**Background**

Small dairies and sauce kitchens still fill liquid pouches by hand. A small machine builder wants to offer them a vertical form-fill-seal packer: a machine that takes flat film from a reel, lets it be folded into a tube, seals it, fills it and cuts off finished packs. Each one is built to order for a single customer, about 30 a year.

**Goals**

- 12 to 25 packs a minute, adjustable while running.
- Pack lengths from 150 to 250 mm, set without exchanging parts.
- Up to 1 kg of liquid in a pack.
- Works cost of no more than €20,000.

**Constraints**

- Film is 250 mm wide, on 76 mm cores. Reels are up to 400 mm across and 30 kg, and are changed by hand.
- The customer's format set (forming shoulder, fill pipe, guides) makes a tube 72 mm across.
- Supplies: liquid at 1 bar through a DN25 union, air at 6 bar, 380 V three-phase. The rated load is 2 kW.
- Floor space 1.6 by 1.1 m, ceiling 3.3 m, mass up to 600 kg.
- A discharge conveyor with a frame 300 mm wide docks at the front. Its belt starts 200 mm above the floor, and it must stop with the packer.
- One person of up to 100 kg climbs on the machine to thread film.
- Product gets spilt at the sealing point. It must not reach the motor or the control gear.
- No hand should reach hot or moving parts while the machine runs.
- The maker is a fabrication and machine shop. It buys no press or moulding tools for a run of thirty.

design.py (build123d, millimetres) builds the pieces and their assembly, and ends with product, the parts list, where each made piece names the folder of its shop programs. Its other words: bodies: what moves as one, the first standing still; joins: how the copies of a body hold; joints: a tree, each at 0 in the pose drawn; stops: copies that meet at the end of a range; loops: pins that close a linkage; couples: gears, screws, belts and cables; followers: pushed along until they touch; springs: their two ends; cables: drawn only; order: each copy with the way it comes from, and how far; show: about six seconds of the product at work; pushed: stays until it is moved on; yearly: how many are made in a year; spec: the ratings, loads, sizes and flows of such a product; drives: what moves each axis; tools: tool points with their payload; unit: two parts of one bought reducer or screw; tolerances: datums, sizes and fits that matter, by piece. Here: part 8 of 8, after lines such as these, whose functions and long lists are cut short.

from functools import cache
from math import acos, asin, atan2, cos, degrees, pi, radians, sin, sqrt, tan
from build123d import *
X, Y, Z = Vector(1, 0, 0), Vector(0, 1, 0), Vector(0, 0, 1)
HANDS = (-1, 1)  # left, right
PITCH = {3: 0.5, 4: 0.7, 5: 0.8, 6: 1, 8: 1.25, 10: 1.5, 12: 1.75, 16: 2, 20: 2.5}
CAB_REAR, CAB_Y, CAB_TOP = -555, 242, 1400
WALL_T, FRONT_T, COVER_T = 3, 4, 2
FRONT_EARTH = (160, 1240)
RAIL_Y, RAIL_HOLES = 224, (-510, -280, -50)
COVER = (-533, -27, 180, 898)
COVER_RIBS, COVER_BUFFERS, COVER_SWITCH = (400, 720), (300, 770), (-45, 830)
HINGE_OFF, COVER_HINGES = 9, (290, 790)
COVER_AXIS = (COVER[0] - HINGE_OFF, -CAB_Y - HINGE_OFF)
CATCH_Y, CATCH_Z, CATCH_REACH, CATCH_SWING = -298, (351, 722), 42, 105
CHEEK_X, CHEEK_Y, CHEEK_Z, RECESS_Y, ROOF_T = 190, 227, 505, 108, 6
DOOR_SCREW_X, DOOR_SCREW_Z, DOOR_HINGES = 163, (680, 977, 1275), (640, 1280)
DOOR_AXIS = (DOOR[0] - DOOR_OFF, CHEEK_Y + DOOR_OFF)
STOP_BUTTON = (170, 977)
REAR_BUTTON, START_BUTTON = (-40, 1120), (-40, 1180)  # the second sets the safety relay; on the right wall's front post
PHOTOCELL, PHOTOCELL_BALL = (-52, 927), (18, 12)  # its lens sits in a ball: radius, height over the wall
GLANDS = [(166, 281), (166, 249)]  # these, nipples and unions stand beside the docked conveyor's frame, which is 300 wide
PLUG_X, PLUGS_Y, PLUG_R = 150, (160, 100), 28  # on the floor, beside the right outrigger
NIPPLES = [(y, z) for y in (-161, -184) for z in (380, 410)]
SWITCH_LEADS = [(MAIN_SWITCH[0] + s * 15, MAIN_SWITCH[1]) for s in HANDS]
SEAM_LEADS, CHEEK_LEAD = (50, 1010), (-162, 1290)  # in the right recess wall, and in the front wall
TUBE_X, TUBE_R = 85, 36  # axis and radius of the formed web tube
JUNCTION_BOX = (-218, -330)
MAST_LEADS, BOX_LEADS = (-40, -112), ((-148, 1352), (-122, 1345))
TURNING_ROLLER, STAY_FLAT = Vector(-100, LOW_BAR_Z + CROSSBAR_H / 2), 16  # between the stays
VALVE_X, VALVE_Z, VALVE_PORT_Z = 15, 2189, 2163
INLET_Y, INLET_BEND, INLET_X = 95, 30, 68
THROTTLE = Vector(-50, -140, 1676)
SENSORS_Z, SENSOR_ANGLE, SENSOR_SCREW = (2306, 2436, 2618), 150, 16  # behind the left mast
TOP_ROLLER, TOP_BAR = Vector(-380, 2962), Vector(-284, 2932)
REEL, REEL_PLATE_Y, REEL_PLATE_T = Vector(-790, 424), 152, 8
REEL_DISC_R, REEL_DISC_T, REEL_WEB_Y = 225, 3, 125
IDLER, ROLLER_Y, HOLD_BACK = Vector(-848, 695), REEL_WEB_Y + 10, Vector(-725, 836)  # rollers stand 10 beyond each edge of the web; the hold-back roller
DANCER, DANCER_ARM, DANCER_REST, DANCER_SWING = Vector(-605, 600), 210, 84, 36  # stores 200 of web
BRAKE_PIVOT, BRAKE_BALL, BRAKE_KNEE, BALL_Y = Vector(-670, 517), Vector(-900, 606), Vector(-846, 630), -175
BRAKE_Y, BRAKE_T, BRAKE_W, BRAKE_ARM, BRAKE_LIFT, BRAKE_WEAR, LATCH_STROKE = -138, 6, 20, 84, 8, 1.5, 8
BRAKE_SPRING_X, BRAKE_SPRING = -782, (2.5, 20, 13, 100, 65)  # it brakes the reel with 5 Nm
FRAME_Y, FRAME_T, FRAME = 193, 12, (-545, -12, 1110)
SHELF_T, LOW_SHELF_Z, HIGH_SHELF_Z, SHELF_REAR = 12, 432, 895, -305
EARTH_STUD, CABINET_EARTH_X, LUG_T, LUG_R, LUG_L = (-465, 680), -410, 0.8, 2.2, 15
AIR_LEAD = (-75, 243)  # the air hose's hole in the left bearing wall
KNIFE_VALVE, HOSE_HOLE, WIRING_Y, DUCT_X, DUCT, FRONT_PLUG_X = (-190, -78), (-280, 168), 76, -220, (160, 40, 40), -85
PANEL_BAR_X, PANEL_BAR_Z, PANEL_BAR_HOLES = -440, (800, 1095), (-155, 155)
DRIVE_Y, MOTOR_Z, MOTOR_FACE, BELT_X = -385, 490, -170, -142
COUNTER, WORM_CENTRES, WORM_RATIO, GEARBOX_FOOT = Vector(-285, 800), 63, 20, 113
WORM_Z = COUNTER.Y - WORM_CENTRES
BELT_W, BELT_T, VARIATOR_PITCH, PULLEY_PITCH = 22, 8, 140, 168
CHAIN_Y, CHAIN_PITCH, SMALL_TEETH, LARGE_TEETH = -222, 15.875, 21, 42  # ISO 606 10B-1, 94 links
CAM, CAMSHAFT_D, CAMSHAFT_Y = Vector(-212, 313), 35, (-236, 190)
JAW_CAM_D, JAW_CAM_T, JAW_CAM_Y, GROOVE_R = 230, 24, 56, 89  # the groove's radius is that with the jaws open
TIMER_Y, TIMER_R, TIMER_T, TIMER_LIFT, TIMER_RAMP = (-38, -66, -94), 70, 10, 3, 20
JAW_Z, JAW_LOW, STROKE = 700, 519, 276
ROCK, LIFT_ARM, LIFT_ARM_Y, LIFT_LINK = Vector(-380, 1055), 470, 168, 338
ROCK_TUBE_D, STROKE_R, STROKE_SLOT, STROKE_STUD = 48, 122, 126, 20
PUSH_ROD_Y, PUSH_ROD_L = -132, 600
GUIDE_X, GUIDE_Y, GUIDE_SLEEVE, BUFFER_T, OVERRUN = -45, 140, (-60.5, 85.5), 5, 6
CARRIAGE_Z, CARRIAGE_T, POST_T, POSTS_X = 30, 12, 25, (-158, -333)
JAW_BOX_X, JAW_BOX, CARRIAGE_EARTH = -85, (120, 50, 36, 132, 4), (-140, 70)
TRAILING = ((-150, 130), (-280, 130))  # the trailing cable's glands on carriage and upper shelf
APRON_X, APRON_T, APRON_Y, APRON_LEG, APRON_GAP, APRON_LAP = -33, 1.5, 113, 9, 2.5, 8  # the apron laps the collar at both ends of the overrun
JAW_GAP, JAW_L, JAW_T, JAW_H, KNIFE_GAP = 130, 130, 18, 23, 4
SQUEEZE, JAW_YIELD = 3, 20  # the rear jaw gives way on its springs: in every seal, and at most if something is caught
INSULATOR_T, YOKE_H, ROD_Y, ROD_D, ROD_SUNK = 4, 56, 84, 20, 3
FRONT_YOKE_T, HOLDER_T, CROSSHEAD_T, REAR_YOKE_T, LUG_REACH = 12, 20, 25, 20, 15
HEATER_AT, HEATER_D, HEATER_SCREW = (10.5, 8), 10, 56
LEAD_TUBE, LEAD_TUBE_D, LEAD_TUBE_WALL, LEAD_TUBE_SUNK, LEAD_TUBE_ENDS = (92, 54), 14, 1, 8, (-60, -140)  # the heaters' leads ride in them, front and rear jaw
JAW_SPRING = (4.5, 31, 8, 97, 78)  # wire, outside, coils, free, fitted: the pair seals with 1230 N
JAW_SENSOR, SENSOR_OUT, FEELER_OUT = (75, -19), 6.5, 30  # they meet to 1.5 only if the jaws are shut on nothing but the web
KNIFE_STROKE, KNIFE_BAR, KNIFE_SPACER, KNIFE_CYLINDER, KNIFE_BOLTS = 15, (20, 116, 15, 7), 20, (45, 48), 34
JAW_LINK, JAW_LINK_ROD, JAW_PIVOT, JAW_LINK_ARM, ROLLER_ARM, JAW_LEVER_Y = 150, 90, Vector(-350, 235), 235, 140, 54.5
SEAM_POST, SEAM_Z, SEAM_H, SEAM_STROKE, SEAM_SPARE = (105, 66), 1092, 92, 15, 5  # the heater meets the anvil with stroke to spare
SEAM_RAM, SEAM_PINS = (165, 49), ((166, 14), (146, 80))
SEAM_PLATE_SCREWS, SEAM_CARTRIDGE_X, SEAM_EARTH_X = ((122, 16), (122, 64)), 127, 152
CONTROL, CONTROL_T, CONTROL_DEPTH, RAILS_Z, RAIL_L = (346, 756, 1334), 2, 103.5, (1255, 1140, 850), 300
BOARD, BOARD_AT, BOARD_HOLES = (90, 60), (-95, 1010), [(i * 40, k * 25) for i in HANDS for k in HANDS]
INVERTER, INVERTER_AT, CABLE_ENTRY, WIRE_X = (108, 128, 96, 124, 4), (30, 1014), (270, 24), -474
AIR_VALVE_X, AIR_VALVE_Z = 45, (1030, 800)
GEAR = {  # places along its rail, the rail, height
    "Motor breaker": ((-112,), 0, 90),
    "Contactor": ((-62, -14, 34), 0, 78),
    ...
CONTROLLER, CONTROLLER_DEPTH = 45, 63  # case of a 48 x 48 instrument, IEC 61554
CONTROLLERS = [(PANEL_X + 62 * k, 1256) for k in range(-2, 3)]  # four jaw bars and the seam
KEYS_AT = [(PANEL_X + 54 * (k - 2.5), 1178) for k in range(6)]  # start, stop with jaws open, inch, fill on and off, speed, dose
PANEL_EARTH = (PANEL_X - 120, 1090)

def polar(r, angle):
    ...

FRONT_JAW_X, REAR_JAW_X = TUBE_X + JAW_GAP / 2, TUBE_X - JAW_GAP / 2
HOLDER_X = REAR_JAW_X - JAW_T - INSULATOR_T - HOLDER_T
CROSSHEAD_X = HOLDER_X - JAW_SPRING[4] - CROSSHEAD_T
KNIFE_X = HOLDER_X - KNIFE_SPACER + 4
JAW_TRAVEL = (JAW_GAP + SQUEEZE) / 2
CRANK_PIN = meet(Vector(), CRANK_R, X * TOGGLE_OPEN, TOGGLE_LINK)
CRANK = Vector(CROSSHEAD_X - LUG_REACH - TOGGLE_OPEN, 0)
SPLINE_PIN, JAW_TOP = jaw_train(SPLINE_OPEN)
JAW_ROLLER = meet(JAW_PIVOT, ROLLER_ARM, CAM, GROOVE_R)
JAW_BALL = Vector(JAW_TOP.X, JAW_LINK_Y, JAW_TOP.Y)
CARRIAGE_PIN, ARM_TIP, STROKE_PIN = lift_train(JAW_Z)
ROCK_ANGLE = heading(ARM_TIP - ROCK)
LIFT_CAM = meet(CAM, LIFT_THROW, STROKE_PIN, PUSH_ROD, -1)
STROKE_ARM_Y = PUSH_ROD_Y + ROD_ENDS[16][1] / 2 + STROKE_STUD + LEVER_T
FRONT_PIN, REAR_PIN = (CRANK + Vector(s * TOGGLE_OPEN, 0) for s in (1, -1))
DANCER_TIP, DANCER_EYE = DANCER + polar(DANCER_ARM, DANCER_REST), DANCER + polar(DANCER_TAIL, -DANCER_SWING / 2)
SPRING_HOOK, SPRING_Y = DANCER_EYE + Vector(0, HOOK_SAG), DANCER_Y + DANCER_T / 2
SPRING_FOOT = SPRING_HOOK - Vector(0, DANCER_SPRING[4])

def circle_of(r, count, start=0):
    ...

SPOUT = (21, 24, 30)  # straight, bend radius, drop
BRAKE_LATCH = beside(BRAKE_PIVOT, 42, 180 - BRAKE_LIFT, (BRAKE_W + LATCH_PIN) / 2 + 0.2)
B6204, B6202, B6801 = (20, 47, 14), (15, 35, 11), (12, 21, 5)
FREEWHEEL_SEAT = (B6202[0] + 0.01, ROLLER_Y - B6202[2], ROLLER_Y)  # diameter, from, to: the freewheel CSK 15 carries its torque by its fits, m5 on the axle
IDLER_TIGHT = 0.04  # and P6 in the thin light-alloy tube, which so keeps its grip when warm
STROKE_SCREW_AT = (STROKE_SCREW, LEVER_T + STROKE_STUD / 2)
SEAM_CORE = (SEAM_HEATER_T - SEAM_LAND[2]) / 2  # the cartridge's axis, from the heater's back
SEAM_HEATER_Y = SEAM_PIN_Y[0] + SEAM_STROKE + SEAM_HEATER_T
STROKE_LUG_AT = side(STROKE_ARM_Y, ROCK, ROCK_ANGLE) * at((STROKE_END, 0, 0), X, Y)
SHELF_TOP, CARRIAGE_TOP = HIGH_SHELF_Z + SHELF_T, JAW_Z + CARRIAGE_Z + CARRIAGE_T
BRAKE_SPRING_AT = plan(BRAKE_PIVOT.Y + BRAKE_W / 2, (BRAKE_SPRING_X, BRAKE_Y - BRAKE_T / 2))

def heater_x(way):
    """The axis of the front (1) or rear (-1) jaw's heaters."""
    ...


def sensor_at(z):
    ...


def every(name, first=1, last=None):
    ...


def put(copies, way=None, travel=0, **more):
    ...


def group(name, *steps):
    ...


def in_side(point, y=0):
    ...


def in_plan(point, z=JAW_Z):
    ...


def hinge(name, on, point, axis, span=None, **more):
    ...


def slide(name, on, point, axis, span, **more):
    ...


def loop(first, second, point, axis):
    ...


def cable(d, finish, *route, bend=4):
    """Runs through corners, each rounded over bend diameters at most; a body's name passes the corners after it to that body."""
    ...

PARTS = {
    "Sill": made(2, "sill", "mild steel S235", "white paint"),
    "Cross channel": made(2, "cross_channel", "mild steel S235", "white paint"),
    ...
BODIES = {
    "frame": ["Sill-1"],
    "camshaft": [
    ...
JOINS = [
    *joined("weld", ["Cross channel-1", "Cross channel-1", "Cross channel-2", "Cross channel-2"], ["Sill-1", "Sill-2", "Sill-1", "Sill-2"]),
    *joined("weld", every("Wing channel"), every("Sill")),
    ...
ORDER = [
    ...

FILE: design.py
    group(
        "dancer unit",
        put(["Dancer tube-1"]),
        put(["Left dancer arm-1"], -Y, 20),
        put(["Right dancer arm-1"], Y, 20),
        put(["Dancer bush-1"], -Y, 20),
        put(["Dancer bush-2"], Y, 20),
        group(
            "dancer roller unit",
            put(["Dancer axle-1"]),
            put(["Idler-3"], -Y, 270),
            put(["Idler bearing outer ring-4", "Idler bearing inner ring-4"], -Y, 40),
            put(["Idler bearing outer ring-5", "Idler bearing inner ring-5"], Y, 40),
            put(["Dancer spacer-1"], -Y, 30),
            put(["Dancer spacer-2"], Y, 30),
        ),
        put(["@dancer roller unit"], Z, 50),
        put(["Sunk screw M6-4"], -Y, 20),
        put(["Sunk screw M6-5"], Y, 20),
        put(["Idler axle-3"], -Y, 310),
    ),
    put(["@dancer unit"], Z, 140),
    group(
        "hold-back unit",
        put(["Idler axle-2"]),
        put(["Idler-2"], -Y, 280),
        put(["Hold-back sleeve-1"], -Y, 280),
        put(["Freewheel outer ring-1", "Freewheel inner ring-1"], -Y, 50),
        put(["Idler bearing outer ring-3", "Idler bearing inner ring-3"], Y, 50),
        put(["Idler spacer-3"], -Y, 40),
        put(["Idler spacer-4"], Y, 40),
    ),
    put(["@hold-back unit"], Z, 50),
    put(every("Axle screw", 1, 3), -Y, 30),
    put(every("Axle screw", 4, 6), Y, 30),
    put(every("Dancer spring"), path=[[0, 0, -6], [-310, 0, 0]]),
    put(every("Spring anchor"), -Z, 40),
    put(every("Nut M6", 10, 11), -Z, 20),
    group(
        "spring seat unit",
        put(["Brake spring seat-1"]),
        put(["Spring guide pin-1"], Z, 50),
    ),
    put(["@spring seat unit"], Z, 140),
    put(every("Spring seat screw"), -Y, 30),
    put(every("Stop pin"), -Y, 30),
    put(["Latch body-1", "Latch pin-1"], -Y, 30),
    put(["Access panel-1"], -Y, 10),
    put(["Access panel-2"], Y, 10),
    group(
        "operator's panel",
        put(["Operator panel-1"]),
        put([*every("Temperature controller"), *every("Panel button"), "Fill switch-1", "Speed knob-1", "Dose knob-1"], Y, 70),
        put([*every("Controller clip"), *every("Button nut", 4, 9)], -Y, 70),
        put(["Mounting screw-18"], Y, 20),
        put(["Earth lug-7"], -Y, 20),
        put(["Nut M4-9"], -Y, 20),
    ),
    put(["@operator's panel"], Y, 70),
    put(every("Panel screw", 1, 8), -Y, 20),
    put(every("Panel screw", 9, 24), Y, 20),
    put(["Rear panel-1"], path=[[-3, 0, 0], [0, 450, 0]]),
    put(every("Panel screw", 25, 30), -X, 20),
    put(every("Cover buffer"), -Y, 10),
    group(
        "drive cover unit",
        put(["Drive cover-1"]),
        put(every("Cover rib"), Y, 250),
        put(every("Cover hinge socket"), -X, 10),
        put(every("Catch pad"), X, 10),
        put(every("Catch stop"), X, 10),
        put(["Crank hole plug-1"], X, 20),
    ),
    put(["@drive cover unit"], path=[[0, 0, 23], [0, -260, 0]], turn={"at": [*COVER_AXIS, 0], "axis": list(-Z), "angle": 45}),
    put(every("Catch washer", 1, 2), X, 20),
    put(every("Catch hook"), path=[[0, 0, 30], [50, 0, 0]]),
    put(every("Catch washer", 3, 4), X, 20),
    put(every("Catch pivot"), X, 20),
    put(["Mains plug-1"], path=[[0, 0, 30], [260, 0, 0]]),
    put(["Conveyor coupler-1"], path=[[0, 0, 70], [50, 0, 0]]),
]

CAM_SPEED = 1400 * VARIATOR_PITCH / PULLEY_PITCH / WORM_RATIO * SMALL_TEETH / LARGE_TEETH  # packs a minute at 50 Hz; the speed knob sets 10 to 32 while it runs
CATCHES = ("lower catch", "upper catch")
DOOR_SCREW_TURN = 360 * 16 / PITCH[5]
STROKE_TURNS = 360 * STROKE_SLOT / PITCH[10]
DOOR_SCREWS = [(f"door screw {3 * i + k + 1}", h, z) for i, h in enumerate(HANDS) for k, z in enumerate(DOOR_SCREW_Z)]

# Motor slide, chain slipper, seam post, former slide, web guides and reel discs are set by hand and then clamped;
# they stand here as fixed
JOINTS = [
    hinge("camshaft", "frame", in_side(CAM), -Y, after={"stroke screw": 0}),
    hinge("countershaft", "frame", in_side(COUNTER), -Y),
    hinge("worm", "frame", (COUNTER.X, DRIVE_Y, WORM_Z), X),
    hinge("motor", "frame", (MOTOR_FACE, DRIVE_Y, MOTOR_Z), X),
    hinge("push rod", "camshaft", in_side(LIFT_CAM, PUSH_ROD_Y), Y),
    hinge("rock shaft", "frame", in_side(ROCK), Y),
    slide("stroke stud", "rock shaft", in_side(STROKE_PIN, STROKE_ARM_Y), in_side(polar(1, ROCK_ANGLE)), [0, STROKE_SLOT], holds_by=["Stroke washer-1", "Stroke arm-1"]),
    hinge(
        "stroke screw", "rock shaft", (STROKE_LUG_AT * Pos(*STROKE_SCREW_AT)).position, in_side(polar(-1, ROCK_ANGLE)), [0, STROKE_TURNS],
        holds_by=["Stroke screw-1", "Stroke stud-1"]
    ),
    hinge("left lift link", "rock shaft", in_side(ARM_TIP, -LIFT_ARM_Y), Y),
    hinge("right lift link", "rock shaft", in_side(ARM_TIP, LIFT_ARM_Y), Y),
    slide("carriage", "frame", (GUIDE_X, 0, JAW_Z), Z, [JAW_LOW - JAW_Z - OVERRUN, JAW_LOW + STROKE - JAW_Z + OVERRUN]),
    hinge("jaw lever", "frame", in_side(JAW_PIVOT, JAW_LEVER_Y), Y),
    hinge("cam roller", "jaw lever", in_side(JAW_ROLLER, JAW_CAM_Y), Y),
    {**hinge("jaw link", "jaw lever", JAW_BALL, Y), "type": "ball"},
    hinge("spline", "frame", in_plan(CRANK), Z),
    slide("jaw crank", "spline", in_plan(CRANK), Z, [JAW_LOW - JAW_Z - OVERRUN, JAW_LOW + STROKE - JAW_Z + OVERRUN]),
    hinge("front toggle", "jaw crank", in_plan(CRANK + CRANK_PIN), Z),
    hinge("rear toggle", "jaw crank", in_plan(CRANK - CRANK_PIN), Z),
    slide("front jaw", "carriage", (FRONT_JAW_X, 0, JAW_Z), -X, [-0.5, JAW_TRAVEL + 0.25]),
    slide("crosshead", "carriage", (CROSSHEAD_X, 0, JAW_Z), X, [-0.5, JAW_TRAVEL + 0.25]),
    slide("rear jaw", "crosshead", (REAR_JAW_X, 0, JAW_Z), -X, [0, JAW_YIELD]),
    slide("knife", "rear jaw", (KNIFE_X, 0, JAW_Z), X, [0, KNIFE_STROKE]),
    slide("seam heater", "frame", (SEAM_RAM[0], SEAM_HEATER_Y, SEAM_Z + SEAM_RAM[1]), -Y, [0, SEAM_STROKE]),
    *[slide(name, "frame", (CAM.X, y, CAM.Y + TIMER_R), Z, [0, TIMER_LIFT]) for name, y in zip(("seam switch", "fill switch", "knife switch"), TIMER_Y)],
    hinge("reel", "frame", in_side(REEL), Y),
    hinge("reel brake", "frame", in_side(BRAKE_PIVOT, BRAKE_Y), Y, [0, BRAKE_LIFT]),
    slide("brake latch", "frame", in_side(BRAKE_LATCH, -REEL_PLATE_Y), Y, [0, LATCH_STROKE], after={"reel brake": BRAKE_LIFT}, holds_by=["Latch pin-1", "Latch body-1"]),
    hinge("idler", "frame", in_side(IDLER), Y),
    hinge("hold-back", "frame", in_side(HOLD_BACK), Y),  # its freewheel keeps the dancer from drawing web back while the jaws are open
    hinge("dancer", "frame", in_side(DANCER), -Y, [0, DANCER_SWING]),  # the web's loop draws it back against its springs
    hinge("dancer roller", "dancer", in_side(DANCER_TIP), Y),
    hinge("top roller", "frame", in_side(TOP_ROLLER), Y),
    hinge("turning roller", "frame", in_side(TURNING_ROLLER), Y),
    hinge("drive cover", "frame", (*COVER_AXIS, COVER_HINGES[0]), -Z, [0, 109], after={name: CATCH_SWING for name in CATCHES}, lifts_off=True),
    *[
        hinge(name, "drive cover", (COVER[1], CATCH_Y, z), X, [0, CATCH_SWING], holds_by=[f"Catch washer-{k}", f"Catch hook-{k}"])
        for k, (name, z) in enumerate(zip(CATCHES, CATCH_Z), 1)
    ],
    *[{**hinge(name, "frame", (DOOR_SCREW_X, h * CHEEK_Y, z), Y * h, [0, DOOR_SCREW_TURN], pitch=PITCH[5], comes_out=True), "type": "screw"} for name, h, z in DOOR_SCREWS],
    *[
        hinge(door, "frame", (DOOR_AXIS[0], h * DOOR_AXIS[1], DOOR_HINGES[0]), Z * h, [0, swing], after={name: DOOR_SCREW_TURN for name, k, _ in DOOR_SCREWS if k == h})
        for door, h, swing in zip(("left door", "right door"), HANDS, (102, 106))
    ],
]

# Wiring. Behind the control plate, x is the plane of the terminals.
RUBBER, SHEATH, WIRE, EARTH, HOT_LEAD, HOSE = "black rubber", "grey plastic", "blue plastic", "green and yellow silicone", "white silicone", "white rubber"
STRIP_LOW, STRIP_TOP = (RAILS_Z[2] + s * GEAR["Terminal strip"][2] / 2 for s in HANDS)
SIDE_Y, UNDER_Z, OVER_Z = (FRAME_Y + FRAME_T + CAB_Y - WALL_T) / 2, CONTROL[1] - 46, 1350  # beside a bearing wall; under and over the control plate
BOARD_X, BOARD_TOP = PANEL_BAR_X - 30, BOARD_AT[1] + 24
VALVE_Y = -RECESS_Y - WALL_T - 14
PLUG_TOP = SHELF_TOP + 44
BESIDE_APRON, BEHIND_APRON, BEFORE_APRON = 131, APRON_X - 9, APRON_X + APRON_LEG + 6  # lines keep out of its track
SEAM_LEAD = [
    (SEAM_CARTRIDGE_X - 3, 22, SEAM_Z - 27), (SEAM_CARTRIDGE_X + 1, 68, SEAM_Z - 24), (SEAM_LEADS[0] - 4, 78, SEAM_LEADS[1]),
    *[(x, BESIDE_APRON, SEAM_LEADS[1]) for x in (SEAM_LEADS[0] - 4, -60)]
]


def from_below(y, z=UNDER_Z):
    return (WIRE_X, y, z), (WIRE_X, y, STRIP_LOW)


def up_the_corner(y, x, z=OVER_Z):
    """From under the terminal strip, up the cabinet's nearer rear corner."""
    side_y = SIDE_Y if y > 0 else -SIDE_Y
    return *from_below(y)[::-1], (x, side_y, UNDER_Z), (x, side_y, z)


def off_the_shelf(y, side_y, z=SHELF_TOP + 20):
    """Behind the upper shelf and down beside the jaws' path, to the terminal strip."""
    return (-420, side_y, z), (-420, side_y, UNDER_Z), *from_below(y)


def into_plug(dx, dy, z):
    return (FRONT_PLUG_X + dx, WIRING_Y + dy, z), (FRONT_PLUG_X + dx, WIRING_Y + dy, PLUG_TOP)


def hanging(y):
    """The bight in which lines follow the carriage, from the upper shelf down."""
    return (TRAILING[1][0], y, JAW_Z - 130), "carriage", (TRAILING[0][0], y, JAW_Z - 130)


def panel_row(places, y, d, slot_y, x):
    """A trunk to the first device of a row on the operator's panel, and jumpers from each to the next."""
    back = [(u, y, z) for u, z in places]
    out = lambda c: (c[0], c[1] - 18, c[2])
    u, z = places[0]
    yield cable(d, SHEATH, *up_the_corner(slot_y, x, z + 40), (u, SIDE_Y, z + 40), (u, y - 18, z + 40), out(back[0]), back[0])
    for a, b in zip(back, back[1:]):
        yield cable(4, SHEATH, a, out(a), out(b), b)


def terminal(name, k, end):
    """The top (1) or bottom (-1) of a device on the control plate."""
    ys, rail, height = GEAR[name]
    return WIRE_X - 10, -ys[k], RAILS_Z[rail] + end * height / 2


def jumper(a, b, z, x=0):
    return cable(3, WIRE, a, (a[0] + x, a[1], z), (b[0] + x, b[1], z), b)


def cord(k):
    """From its plug on the floor, through a hank of four turns, to its gland."""
    y, z = GLANDS[k]
    turns = [
        (x + (i - 1.5) * s, 105 + dy, dz)
        for i in range(4)
        for x, s, dy, dz in ((95 - 48 * k, 12, 45, 7), (95 - 48 * k, 12, -45, 7), (80 - 34 * k, 9, -45, 150), (80 - 34 * k, 9, 45, 150))
    ]
    return (PLUG_X, PLUGS_Y[k], PLUG_R), (PLUG_X - 25, PLUGS_Y[k], PLUG_R), *turns[1:-1], (44, 105, 170), *[(80, y - 25, z - 66)] * (1 - k), (68, y, z)


def jaw_leads(body, way):
    """Two heaters and the earth of the front (1) or rear (-1) jaw: along its lead tube, then in a rolling loop to the plug box."""
    x, hand, depth = heater_x(way), -way, KNIFE_GAP / 2 + HEATER_AT[1]
    end, turn_x = LEAD_TUBE_ENDS[way < 0], -190 + 12 * way
    starts = [[(JAW_L / 2, k * depth), (JAW_L / 2 + 5, k * depth), (JAW_L / 2 + 5, 20)] for k in HANDS] + [[(HEATER_SCREW + LUG_L, KNIFE_GAP / 2 + JAW_H + LUG_R)]]
    for start, c, finish in zip(starts, circle_of(2, 3), (HOT_LEAD, HOT_LEAD, EARTH)):
        y, z = hand * LEAD_TUBE[0] + c.X, JAW_Z + LEAD_TUBE[1] + c.Y
        rise = [(x, hand * u, JAW_Z + v) for u, v in start] + [(x + c.Y, y, JAW_Z + 27), (x + c.Y, y, z - 5), (x + c.Y, y, z)]
        yield cable(3, finish, body, *rise, (end, y, z), (turn_x, y, z), "carriage", (turn_x, hand * 45 - c.X, z), (JAW_BOX_X - JAW_BOX[1] / 2, hand * 45 - c.X, z), bend=7)


def sensor_lead(k, *bow):
    """Up through the deck and behind the left mast."""
    shift = polar(6, 60 * k - 30) + polar(3, 120 * k)
    trunk = [(*MAST_LEADS, OVER_Z), (*MAST_LEADS, 1500), (-36, -100, 1700), (-14, -100, 1905), (-17, -152, 1925), (-12, -176, 1990)]
    end = sensor_at(SENSORS_Z[k])
    return cable(
        8, RUBBER, *up_the_corner(-46 - 9 * k, -500 - 9 * k), (-430, -170 + 10 * k, OVER_Z), *[Vector(c) + shift for c in trunk], *bow, (end * Pos(0, -45, 6)).position,
        (end * Pos(0, -7, 6)).position, bend=9
    )


# Supply rails
# 380 V three-phase, 16 A: mains cord > main switch > terminal strip > motor breaker > two contactors in series;
#   from them the inverter > motor cable (motor and brake, 2 A), and the conveyor's own contactor > its cord, so that a stop button halts both.
#   The logic module keeps the conveyor's contactor closed only while the inverter reports that the motor runs.
# 230 V, 4.2 A: residual-current breaker > third contactor > five temperature controllers on the operator's panel > one for each
#   jaw bar (200 W, Pt100, cut-out) by the trailing cable, and one for the seam heater (150 W) by the front plug.
# 24 V DC, 2.5 A: supply breaker > power supply > both stop buttons and the cover switch > safety relay, which the button on the
#   front post sets > all three contactors, and the supply of the logic module's outputs and of the valve board.
#   Two terminals in that chain take the switch of a format's guard.
# The logic module reads the panel's buttons, the three cam switches, the jaw sensor.
#   It runs the inverter: start, inch, and a stop at the fill cam's end, which leaves the jaws open; the speed knob sets the rate.
#   It passes seam and fill, as 24 V signals, to J2 of the valve board; J3 > their air valves (3 W each); the dose knob is the board's RV1.
#   It works the knife's valve (3 W) only while the jaw sensor sees the jaws shut; if it doesn't at the fill cam's start, it inches back.
#   It stops the machine and bars the filling when a web sensor loses the web.
#   The web is plain or printed endlessly, so packs are cut by length and need no register.
# Earth: terminal strip > lugs on chassis, cabinet and operator's panel; by the front plug, on front and seam heater; by the trailing cable, on
#   carriage and both jaws; the motor by a core of its cable.
# Air, 6 bar: one nipple > air valves > seam cylinder, filling valve and knife cylinder. The other nipples and unions serve format parts.
CABLES = [
    cable(
        12, RUBBER, *cord(0), (-40, *GLANDS[0]), (-95, GLANDS[0][0] - 6, 250), (-95, SIDE_Y, 250), (-72, SIDE_Y, 700), (SWITCH_LEADS[1][0], 186, 740),
        in_side(Vector(SWITCH_LEADS[1]), 186), in_side(Vector(SWITCH_LEADS[1]), CAB_Y + 6)
    ),
    cable(12, RUBBER, in_side(Vector(SWITCH_LEADS[0]), CAB_Y + 6), in_side(Vector(SWITCH_LEADS[0]), 186), (-330, 184, UNDER_Z), (-420, 160, UNDER_Z), *from_below(94)),
    cable(
        12, RUBBER, *cord(1), (-40, *GLANDS[1]), (-108, GLANDS[1][0] - 6, 233), (-108, SIDE_Y, 233), (-108, SIDE_Y, 460), (-525, SIDE_Y, 640), (-515, 81, UNDER_Z - 20),
        *from_below(81, UNDER_Z + 10)
    ),

    cable(
        10, RUBBER, (MOTOR_FACE - 78, DRIVE_Y - 82, MOTOR_Z + 54), (MOTOR_FACE - 78, DRIVE_Y - 82, 600), (-430, DRIVE_Y - 40, 600), (-430, -SIDE_Y, 620),
        (-505, -SIDE_Y, 670), (-505, -98, UNDER_Z - 20), *from_below(-98, UNDER_Z + 10)
    ),
    # To the carriage
    cable(
        9, RUBBER, *off_the_shelf(36, TRAILING[1][1], SHELF_TOP + 60)[::-1], (*TRAILING[1], SHELF_TOP + 60), *hanging(TRAILING[1][1]),
        (*TRAILING[0], CARRIAGE_TOP + 42), (JAW_BOX_X, 90, CARRIAGE_TOP + 30), (JAW_BOX_X, JAW_BOX[0] / 2, CARRIAGE_TOP + 26)
    ),
    *jaw_leads("front jaw", 1),
    *jaw_leads("rear jaw", -1),
    cable(3, EARTH, "carriage", *[(x, y, CARRIAGE_TOP + LUG_R) for x, y in ((CARRIAGE_EARTH[0] + LUG_L, CARRIAGE_EARTH[1]), (-100, CARRIAGE_EARTH[1]), (-100, JAW_BOX[0] / 2))]),
    cable(
        3, SHEATH, *off_the_shelf(6, HOSE_HOLE[1] - 20)[::-1], (HOSE_HOLE[0], HOSE_HOLE[1] - 3, SHELF_TOP + 20), *hanging(HOSE_HOLE[1] - 3),
        (-140, 115, JAW_Z - 62), (-215, 115, JAW_Z - 62), "rear jaw",
        *[(x, JAW_SENSOR[0], JAW_Z + z) for x, z in ((-215, -62), (-130, -62), (-110, -31), (-94, -31), (-82, JAW_SENSOR[1]))],
        (HOLDER_X + HOLDER_T + SENSOR_OUT - 45, JAW_SENSOR[0], JAW_Z + JAW_SENSOR[1])
    ),
    cable(4, SHEATH, *[(x, KNIFE_VALVE[1] - y, SHELF_TOP + 12) for x, y in ((KNIFE_VALVE[0], 25), (KNIFE_VALVE[0], 37), (-320, 37))], *off_the_shelf(-18, -130)),
    # To the front, by its plug
    cable(12, SHEATH, (FRONT_PLUG_X - 30, WIRING_Y, SHELF_TOP + 20), (-340, WIRING_Y, SHELF_TOP + 20), *off_the_shelf(22, 118)),
    cable(4, HOT_LEAD, "seam heater", (SEAM_CARTRIDGE_X, SEAM_HEATER_Y - SEAM_CORE, SEAM_Z), SEAM_LEAD[0], "frame", *SEAM_LEAD[1:], *into_plug(-10, 6, SEAM_LEADS[1])),
    cable(
        2, EARTH, "seam heater", (SEAM_EARTH_X - LUG_L, SEAM_HEATER_Y - SEAM_CORE, SEAM_Z - LUG_R), X * 3.2 + SEAM_LEAD[0], "frame",
        X * 3.2 + SEAM_LEAD[1], *[Z * 3.6 + c for c in SEAM_LEAD[2:]], *into_plug(-15, 6, SEAM_LEADS[1] + 3.6)
    ),
    cable(3, EARTH, *[(-FRONT_T - LUG_R, FRONT_EARTH[0] - y, FRONT_EARTH[1]) for y in (LUG_L, 30)], (-20, APRON_Y + 9, 1220),
    (BEHIND_APRON, APRON_Y + 9, 1190), (BEHIND_APRON, APRON_Y + 9, 995), *into_plug(0, 14, 995)),
    cable(
        4, SHEATH, (BEFORE_APRON, PHOTOCELL[0] - 15, PHOTOCELL[1]), *[(x, -BESIDE_APRON, PHOTOCELL[1]) for x in (BEFORE_APRON, BEHIND_APRON - 4)],
        (BEHIND_APRON - 4, 30, 975), *into_plug(20, -12, 975)
    ),
    cable(5, SHEATH, (CHEEK_X - WALL_T - 28, *STOP_BUTTON), (135, *STOP_BUTTON), (130, 135, STOP_BUTTON[1]), (-40, 135, STOP_BUTTON[1]), *into_plug(18, 12, STOP_BUTTON[1])),
    *[
        cable(
            4, SHEATH, *into_plug(10 * k, -8, 990)[::-1], *[(BEHIND_APRON - 5 * k, *c) for c in ((40, 990), (-142, 990), (-142, z + 7 + 115 * k))],
            *[(14, -142, 920), (-2, -138, z + 7)] * k, (AIR_VALVE_X - 25, VALVE_Y - 4, z + 7)
        )
        for k, z in enumerate(AIR_VALVE_Z)
    ],
    # Buttons, switches and sensors
    *panel_row(CONTROLLERS, CAB_Y + COVER_T - CONTROLLER_DEPTH, 10, 48, -520),
    *panel_row(KEYS_AT, CAB_Y - 28, 8, 58, -508),
    cable(5, SHEATH, *up_the_corner(66, -532), (-480, 200, OVER_Z), (REAR_BUTTON[0], FRAME_Y, OVER_Z), in_side(Vector(REAR_BUTTON), FRAME_Y), in_side(Vector(REAR_BUTTON), CAB_Y - WALL_T - 28)),
    cable(
        4, SHEATH, *up_the_corner(71, -539), (-480, 190, OVER_Z), (START_BUTTON[0] - 12, 188, OVER_Z), in_side(Vector(START_BUTTON), 188),
        in_side(Vector(START_BUTTON), CAB_Y - WALL_T - 28)
    ),
    cable(
        4, SHEATH, (COVER_SWITCH[0] - 12, -CAB_Y - 8, COVER_SWITCH[1]), (-85, -CAB_Y - 8, COVER_SWITCH[1]), (-95, -SIDE_Y, 880), (-120, -SIDE_Y, 900),
        *up_the_corner(-107, -488, 900)[::-1]
    ),
    *[cable(4, SHEATH, (CAM.X, y, LOW_SHELF_Z + 22), (CAM.X, y, 470), (-520, y, 470), (-520, y, UNDER_Z - 30), *from_below(-26 - 5 * k)) for k, y in enumerate(TIMER_Y)],
    sensor_lead(0, (-12, -196, 2100), (-22, -196, 2200), (-24, -196, 2250)),
    sensor_lead(1, (-20, -197, 2100), (-30, -197, 2200), (-24, -204, 2285), (-30, -196, 2390)),
    sensor_lead(2, (-28, -197, 2100), (-40, -197, 2200), (-24, -196, 2280), (-54, -194, 2400), (-40, -194, 2560)),
    *[
        cable(
            10, finish, *up_the_corner(-75 - 11 * k, -529 - 11 * k, z + 20 * k), (-440, -185, z + 20 * k), (x, -180, z), (x, JUNCTION_BOX[1] + 20 - 35 * k, z),
            (JUNCTION_BOX[0] + 38, JUNCTION_BOX[1] + 20 - 35 * k, z + 14)
        )
        for k, (finish, (x, z)) in enumerate(zip((HOSE, RUBBER), BOX_LEADS))
    ],
    cable(4, EARTH, *[(EARTH_STUD[0], FRAME_Y - LUG_R, z) for z in (EARTH_STUD[1] + LUG_L, UNDER_Z + 15)], *from_below(103, UNDER_Z + 15)),
    cable(4, EARTH, *up_the_corner(108, -495, 1365), *[(x, RAIL_Y, CAB_TOP - 8 - LUG_R) for x in (WIRE_X, CABINET_EARTH_X - LUG_L)]),
    cable(3, EARTH, *up_the_corner(12, -486, PANEL_EARTH[1]), *[(PANEL_EARTH[0] - x, y, PANEL_EARTH[1]) for x, y in ((45, SIDE_Y), (30, CAB_Y - LUG_R), (LUG_L, CAB_Y - LUG_R))]),
    # On the control plate
    cable(6, SHEATH, (WIRE_X, 100, STRIP_TOP), (WIRE_X, 100, 930), (WIRE_X, 155, 960), (WIRE_X, 155, 1318), (WIRE_X - 10, 112, 1318), terminal("Motor breaker", 0, 1)),
    jumper(terminal("Motor breaker", 0, -1), terminal("Contactor", 0, -1), 1200),
    jumper(terminal("Contactor", 0, 1), terminal("Contactor", 1, 1), 1308),
    jumper(terminal("Motor breaker", 0, 1), terminal("Heater breaker", 0, 1), 1322, -12),
    jumper(terminal("Heater breaker", 0, 1), terminal("Supply breaker", 0, 1), 1310),
    jumper(terminal("Heater breaker", 0, -1), terminal("Contactor", 2, -1), 1202),
    jumper(terminal("Supply breaker", 0, -1), terminal("Power supply", 0, 1), 1198),
    jumper(terminal("Power supply", 0, 1), terminal("Logic module", 0, 1), 1195, -8),
    jumper(terminal("Logic module", 0, 1), terminal("Safety relay", 0, 1), 1197, -8),
    *[jumper(terminal("Safety relay", 0, 1), terminal("Contactor", k, -1), 1203, 8) for k in range(3)],
    cable(
        6, SHEATH, terminal("Contactor", 1, -1), (WIRE_X - 10, 14, 1200), (WIRE_X - 44, 14, 1200), (WIRE_X - 44, -40, 1100), (WIRE_X - 44, -40, INVERTER_AT[1] + INVERTER[1] / 2)
    ),
    *[
        cable(6, SHEATH, a, (a[0], a[1], 1203), (WIRE_X - 50, a[1], 1203), (WIRE_X - 50, y, 1100), (WIRE_X - 50, y, 940), (WIRE_X, y, 930), (WIRE_X, y, STRIP_TOP))
        for a, y in ((terminal("Contactor", 1, -1), 40), (terminal("Contactor", 2, -1), 32))
    ],
    cable(6, SHEATH, (WIRE_X, -60, INVERTER_AT[1] - INVERTER[1] / 2), (WIRE_X, -60, STRIP_TOP)),
    jumper((WIRE_X - 10, 88, STRIP_TOP), terminal("Conveyor contactor", 0, 1), 918),
    jumper((WIRE_X - 10, 88, STRIP_LOW), terminal("Conveyor contactor", 0, -1), 790),
    *[cable(5, SHEATH, a, (a[0] - 4, a[1], 975), (WIRE_X, 0.9 * a[1], STRIP_TOP)) for a in (terminal("Safety relay", 0, -1), tuple(Y * 30 + terminal("Logic module", 0, -1)))],
    cable(3, WIRE, terminal("Logic module", 0, -1), (WIRE_X - 10, 12, INVERTER_AT[1] + INVERTER[1] / 2)),
    cable(4, SHEATH, Y * 50 + terminal("Logic module", 0, -1), (WIRE_X - 10, 70, 1070), *[(x, 20 - BOARD_AT[0], BOARD_TOP) for x in (WIRE_X - 10, BOARD_X)]),
    cable(4, SHEATH, *[(x, -16 - BOARD_AT[0], z) for x, z in ((BOARD_X, BOARD_TOP), (WIRE_X - 16, BOARD_TOP), (WIRE_X - 16, 960), (WIRE_X, STRIP_TOP))]),
    # Air
    cable(
        8, HOSE, (BEFORE_APRON, NIPPLES[0][0], NIPPLES[0][1] - 5.5), (BEFORE_APRON, NIPPLES[0][0], 318), (AIR_LEAD[0], -145, AIR_LEAD[1] - 3),
        (AIR_LEAD[0], -SIDE_Y, AIR_LEAD[1] - 3), (-45, -SIDE_Y, 400), (-45, -SIDE_Y, CHEEK_LEAD[1]),
        (-45, *CHEEK_LEAD), (45, *CHEEK_LEAD), (75, -190, 1352), (150, -195, 1335), (145, -190, 1232), (20, -180, 1232), (25, -140, 1335), (120, -130, 1335),
        (60, VALVE_Y, 1250), (60, VALVE_Y, AIR_VALVE_Z[0] + 14), bend=6
    ),
    cable(8, HOSE, (60, VALVE_Y, AIR_VALVE_Z[0] - 14), (60, VALVE_Y, AIR_VALVE_Z[1] + 14)),
    cable(
        6, HOSE, (AIR_VALVE_X - 25, VALVE_Y - 4, AIR_VALVE_Z[0] - 7), (-2, -134, AIR_VALVE_Z[0] - 7), (BEHIND_APRON, -134, AIR_VALVE_Z[0] - 7),
        (BEHIND_APRON, BESIDE_APRON + 8, 1022), (SEAM_LEADS[0] + 3, BESIDE_APRON + 8, SEAM_LEADS[1]), (SEAM_LEADS[0] + 3, 92, SEAM_LEADS[1]), (85, 99, 1030), (SEAM_RAM[0], 99, 1070),
        (SEAM_RAM[0], 98, SEAM_Z + SEAM_RAM[1] - 9)
    ),
    cable(
        6, HOSE, (AIR_VALVE_X - 25, VALVE_Y - 4, AIR_VALVE_Z[0]), (-2, -134, AIR_VALVE_Z[0]), (-54, -134, AIR_VALVE_Z[0]), (-54, KNIFE_VALVE[1] + 14, 1000),
        (-54, KNIFE_VALVE[1] + 14, SHELF_TOP + 12), (KNIFE_VALVE[0] + 14, KNIFE_VALVE[1] + 14, SHELF_TOP + 12)
    ),
    cable(
        6, HOSE, (KNIFE_VALVE[0] + 6, KNIFE_VALVE[1] + 25, SHELF_TOP + 12), (KNIFE_VALVE[0] + 6, 10, SHELF_TOP + 12), (-190, 45, SHELF_TOP + 54), (-230, 120, SHELF_TOP + 54),
        (HOSE_HOLE[0], HOSE_HOLE[1] + 2, SHELF_TOP + 40), *hanging(HOSE_HOLE[1] + 2), (-146, 122, JAW_Z - 52), (-225, 122, JAW_Z - 52), "rear jaw",
        (-225, 55, JAW_Z - 52), (-170, 55, JAW_Z - 52), (-145, 0, JAW_Z - 33), (-97, 0, JAW_Z - 33),
        *[(HOLDER_X - KNIFE_SPACER - x, 0, JAW_Z - KNIFE_CYLINDER[0] / 2 - 3) for x in (50, 40)]
    ),
    cable(
        10, HOSE, (30, VALVE_Y, AIR_VALVE_Z[1] + 14), (30, VALVE_Y, 860), (32, -142, 960), (32, -142, 1120), (-48, -135, 1140), (-48, -118, 1300),
        (-48, -118, 1450), THROTTLE - Z * 80, THROTTLE + Z * 90, (0, -134, 1810), (4, -138, 2130), (0, -110, 2212), (VALVE_X, -12, 2212)
    ),
]

# One pack: camshaft angle, share of the web drawn, seam heater in, knife out, dancer drawn back.
CYCLE = ((72, 0, 0, 0, 0), (90, 0.03, 1, 0, 0.05), (165, 0.5, 1, 0, 0.6), (215, 0.9, 1, 0, 0.9), (226, 0.95, 1, 1, 0.9), (237, 0.98, 1, 1, 0.85), (250, 1, 0, 0, 0.8), (360, 1, 0, 0, 0))
WEB_TURNS = {"idler": 20, "dancer roller": -20, "hold-back": 23, "top roller": 12.5, "turning roller": -12.5}  # radii that the web runs on
SHOW = [
    {
        "move": {
            "camshaft": 360 * pack + angle, "stroke screw": 0, "seam heater": heater * SEAM_STROKE, "knife": knife * KNIFE_STROKE, "dancer": back * DANCER_SWING,
            "reel": round(degrees((pack + angle / 360) * STROKE / (REEL_DISC_R - 25))),
            **{name: round(degrees((pack + drawn) * STROKE / r)) for name, r in WEB_TURNS.items()}
        },
        "seconds": round((angle - before[0]) / (6 * CAM_SPEED), 2),
        "steady": True,
    }
    for pack in range(2)
    for before, (angle, drawn, heater, knife, back) in zip(((0,), *CYCLE), CYCLE)
]
SHOW += [{"move": {"stroke screw": 0, **{name: CATCH_SWING for name in CATCHES}}, "seconds": 0.4}, {"move": {"stroke screw": 0, "drive cover": 100}, "seconds": 1.4}]

product = {
    "name": "Twin-mast vertical form-fill-seal packer",
    "yearly": 30,
    "pieces": {name: entry for name, (_, entry) in PARTS.items()},
    "bodies": BODIES,
    "joins": JOINS,
    "joints": JOINTS,
    "stops": [
        {"joint": "dancer", "at": 0, "between": ["Left dancer arm-1", "Stop pin-1"]},
        {"joint": "dancer", "at": DANCER_SWING, "between": ["Left dancer arm-1", "Stop pin-2"]},
        {"joint": "reel brake", "at": 0, "between": ["Brake pad-1", "Reel drum-1"]},
        {"joint": "reel brake", "at": BRAKE_LIFT, "between": ["Brake lever-1", "Stop pin-3"]},
        {"joint": "seam heater", "at": SEAM_STROKE, "between": ["Seam heater-1", "Seam anvil-1"]},
        {"joint": "rear jaw", "at": 0, "between": ["Jaw bolt-1", "Crosshead-1"]},
        *[{"joint": "stroke stud", "at": end, "between": ["Stroke bolt-1", "Stroke arm-1"]} for end in (0, STROKE_SLOT)],
        *[{"joint": name, "at": 0, "between": [f"Catch hook-{k}", f"Catch keeper-{k}"]} for k, name in enumerate(CATCHES, 1)],
        *[{"joint": name, "at": CATCH_SWING, "between": [f"Catch hook-{k}", f"Catch stop-{k}"]} for k, name in enumerate(CATCHES, 1)],
    ],
    "loops": [
        loop("push rod", "stroke stud", in_side(STROKE_PIN, PUSH_ROD_Y), Y),
        loop("left lift link", "carriage", in_side(CARRIAGE_PIN, -LIFT_ARM_Y), Y),
        loop("right lift link", "carriage", in_side(CARRIAGE_PIN, LIFT_ARM_Y), Y),
        {**loop("jaw link", "spline", SPLINE_PIN, Z), "type": "ball"},
        loop("jaw crank", "carriage", in_plan(CRANK, JAW_Z + CARRIAGE_Z + CARRIAGE_T), Z),
        loop("front toggle", "crosshead", in_plan(FRONT_PIN), Z),
        loop("rear toggle", "front jaw", in_plan(REAR_PIN), Z),
    ],
    "couples": [
        {"follows": "countershaft", "drive": "camshaft", "between": ["Slip clutch-1", "Chain wheel-1"], "belt": "Chain-1"},
        {"follows": "worm", "drive": "countershaft", "ratio": WORM_RATIO, "between": ["Worm shaft-1", "Worm wheel-1"], "unit": True},
        {"follows": "motor", "drive": "worm", "between": ["Variator-1", "Worm pulley-1"], "belt": "Belt-1"},  # at one setting of the cones
        {"follows": "stroke stud", "drive": "stroke screw", "ratio": PITCH[10] / 360, "between": ["Stroke stud-1", "Stroke screw-1"]},
    ],
    "followers": [
        {"joint": "jaw lever", "between": ["Cam roller-1", "Jaw cam-1"], "pushed": True},
        {"joint": "rear jaw", "between": ["Jaw bar-3", "Jaw bar-1"], "toward": -1},
        {"joint": "seam switch", "between": ["Switch plunger-1", "Timing cam-1"], "toward": -1},
        {"joint": "fill switch", "between": ["Switch plunger-2", "Timing cam-2"], "toward": -1},
        {"joint": "knife switch", "between": ["Switch plunger-3", "Knife cam-1"], "toward": -1},
        {"joint": "reel brake", "between": ["Brake lever-1", "Left dancer arm-1"], "toward": -1},
    ],
    "springs": [
        *[
            {"copy": f"Jaw spring-{k}", "from": ["rear jaw", [HOLDER_X, h * ROD_Y, JAW_Z]], "to": ["crosshead", [HOLDER_X - JAW_SPRING[4], h * ROD_Y, JAW_Z]]}
            for k, h in enumerate(HANDS, 1)
        ],
        {"copy": "Brake spring-1", "from": ["reel brake", list(BRAKE_SPRING_AT.position)], "to": ["frame", list(BRAKE_SPRING_AT.position + Z * BRAKE_SPRING[4])]},
        *[
            {"copy": f"Dancer spring-{k}", "from": ["frame", in_side(SPRING_FOOT, y)], "to": ["dancer", in_side(SPRING_HOOK, y)]}
            for k, y in enumerate((h * SPRING_Y for h in HANDS), 1)
        ],
    ],
    "drives": [
        {"joint": "camshaft", "by": ["Motor-1", "Motor rotor-1"], "rated": 160, "peak": 160, "speed": round(6 * CAM_SPEED), "brake": True},  # the clutch slips at 160
        {"joint": "seam heater", "by": ["Seam cylinder-1", "Seam ram-1"], "rated": 275, "peak": 275, "speed": 150},  # 6 bar on a bore of 25, less its spring
        {"joint": "knife", "by": ["Knife cylinder-1", "Knife ram-1"], "rated": 450, "peak": 450, "speed": 300},  # 6 bar, less its spring
    ],
    "tools": [{"on": "Jaw bar-1", "at": [FRONT_JAW_X, 0, JAW_Z], "payload_kg": 1}],
    "order": ORDER,  # weldments are painted, and their seats reamed, before bushes and bought parts go in; that is no step here
    "tolerances": {
        "Idler": {"features": [{"at": [(B6202[1] - IDLER_TIGHT) / 2, 0, h * (ROLLER_Y - B6202[2] / 2)], "size": "H6"} for h in HANDS]},  # 35 P6
        "Idler axle": {"features": [{"at": [FREEWHEEL_SEAT[0] / 2, 0, sum(FREEWHEEL_SEAT[1:]) / 2], "size": [-0.003, 0.005]}]},  # 15 m5
    },
    "cables": CABLES,
    "show": SHOW,
    "spec": {
        "grams": 505000,
        "volts": 380,
        "watts": 2000,
        "hot": {name: 160 for name in (*every("Jaw heater"), "Seam cartridge-1", "Seam heater-1")},
        "flows": [{"of": "water", "bar": 1, "in": [VALVE_X + INLET_X - 4, INLET_Y, VALVE_PORT_Z], "out": [TUBE_X, 0, VALVE_PORT_Z - SPOUT[1] - SPOUT[2] + 3], "bore": 8}],
        "work": [
            {"drive": "camshaft", "by": "motor", "out": "carriage", "travel": STROKE, "newtons": 500, "rated": 160000},
            {"drive": "camshaft", "by": "motor", "out": "front jaw", "travel": round(JAW_GAP / 2), "newtons": 1000, "rated": 160000},
        ],
        "loads": [{"on": "Reel sleeve-1", "newtons": 300}, {"on": "Top roller-1", "newtons": 100}, {"on": "Deck-1", "newtons": 1000}],
    },
}
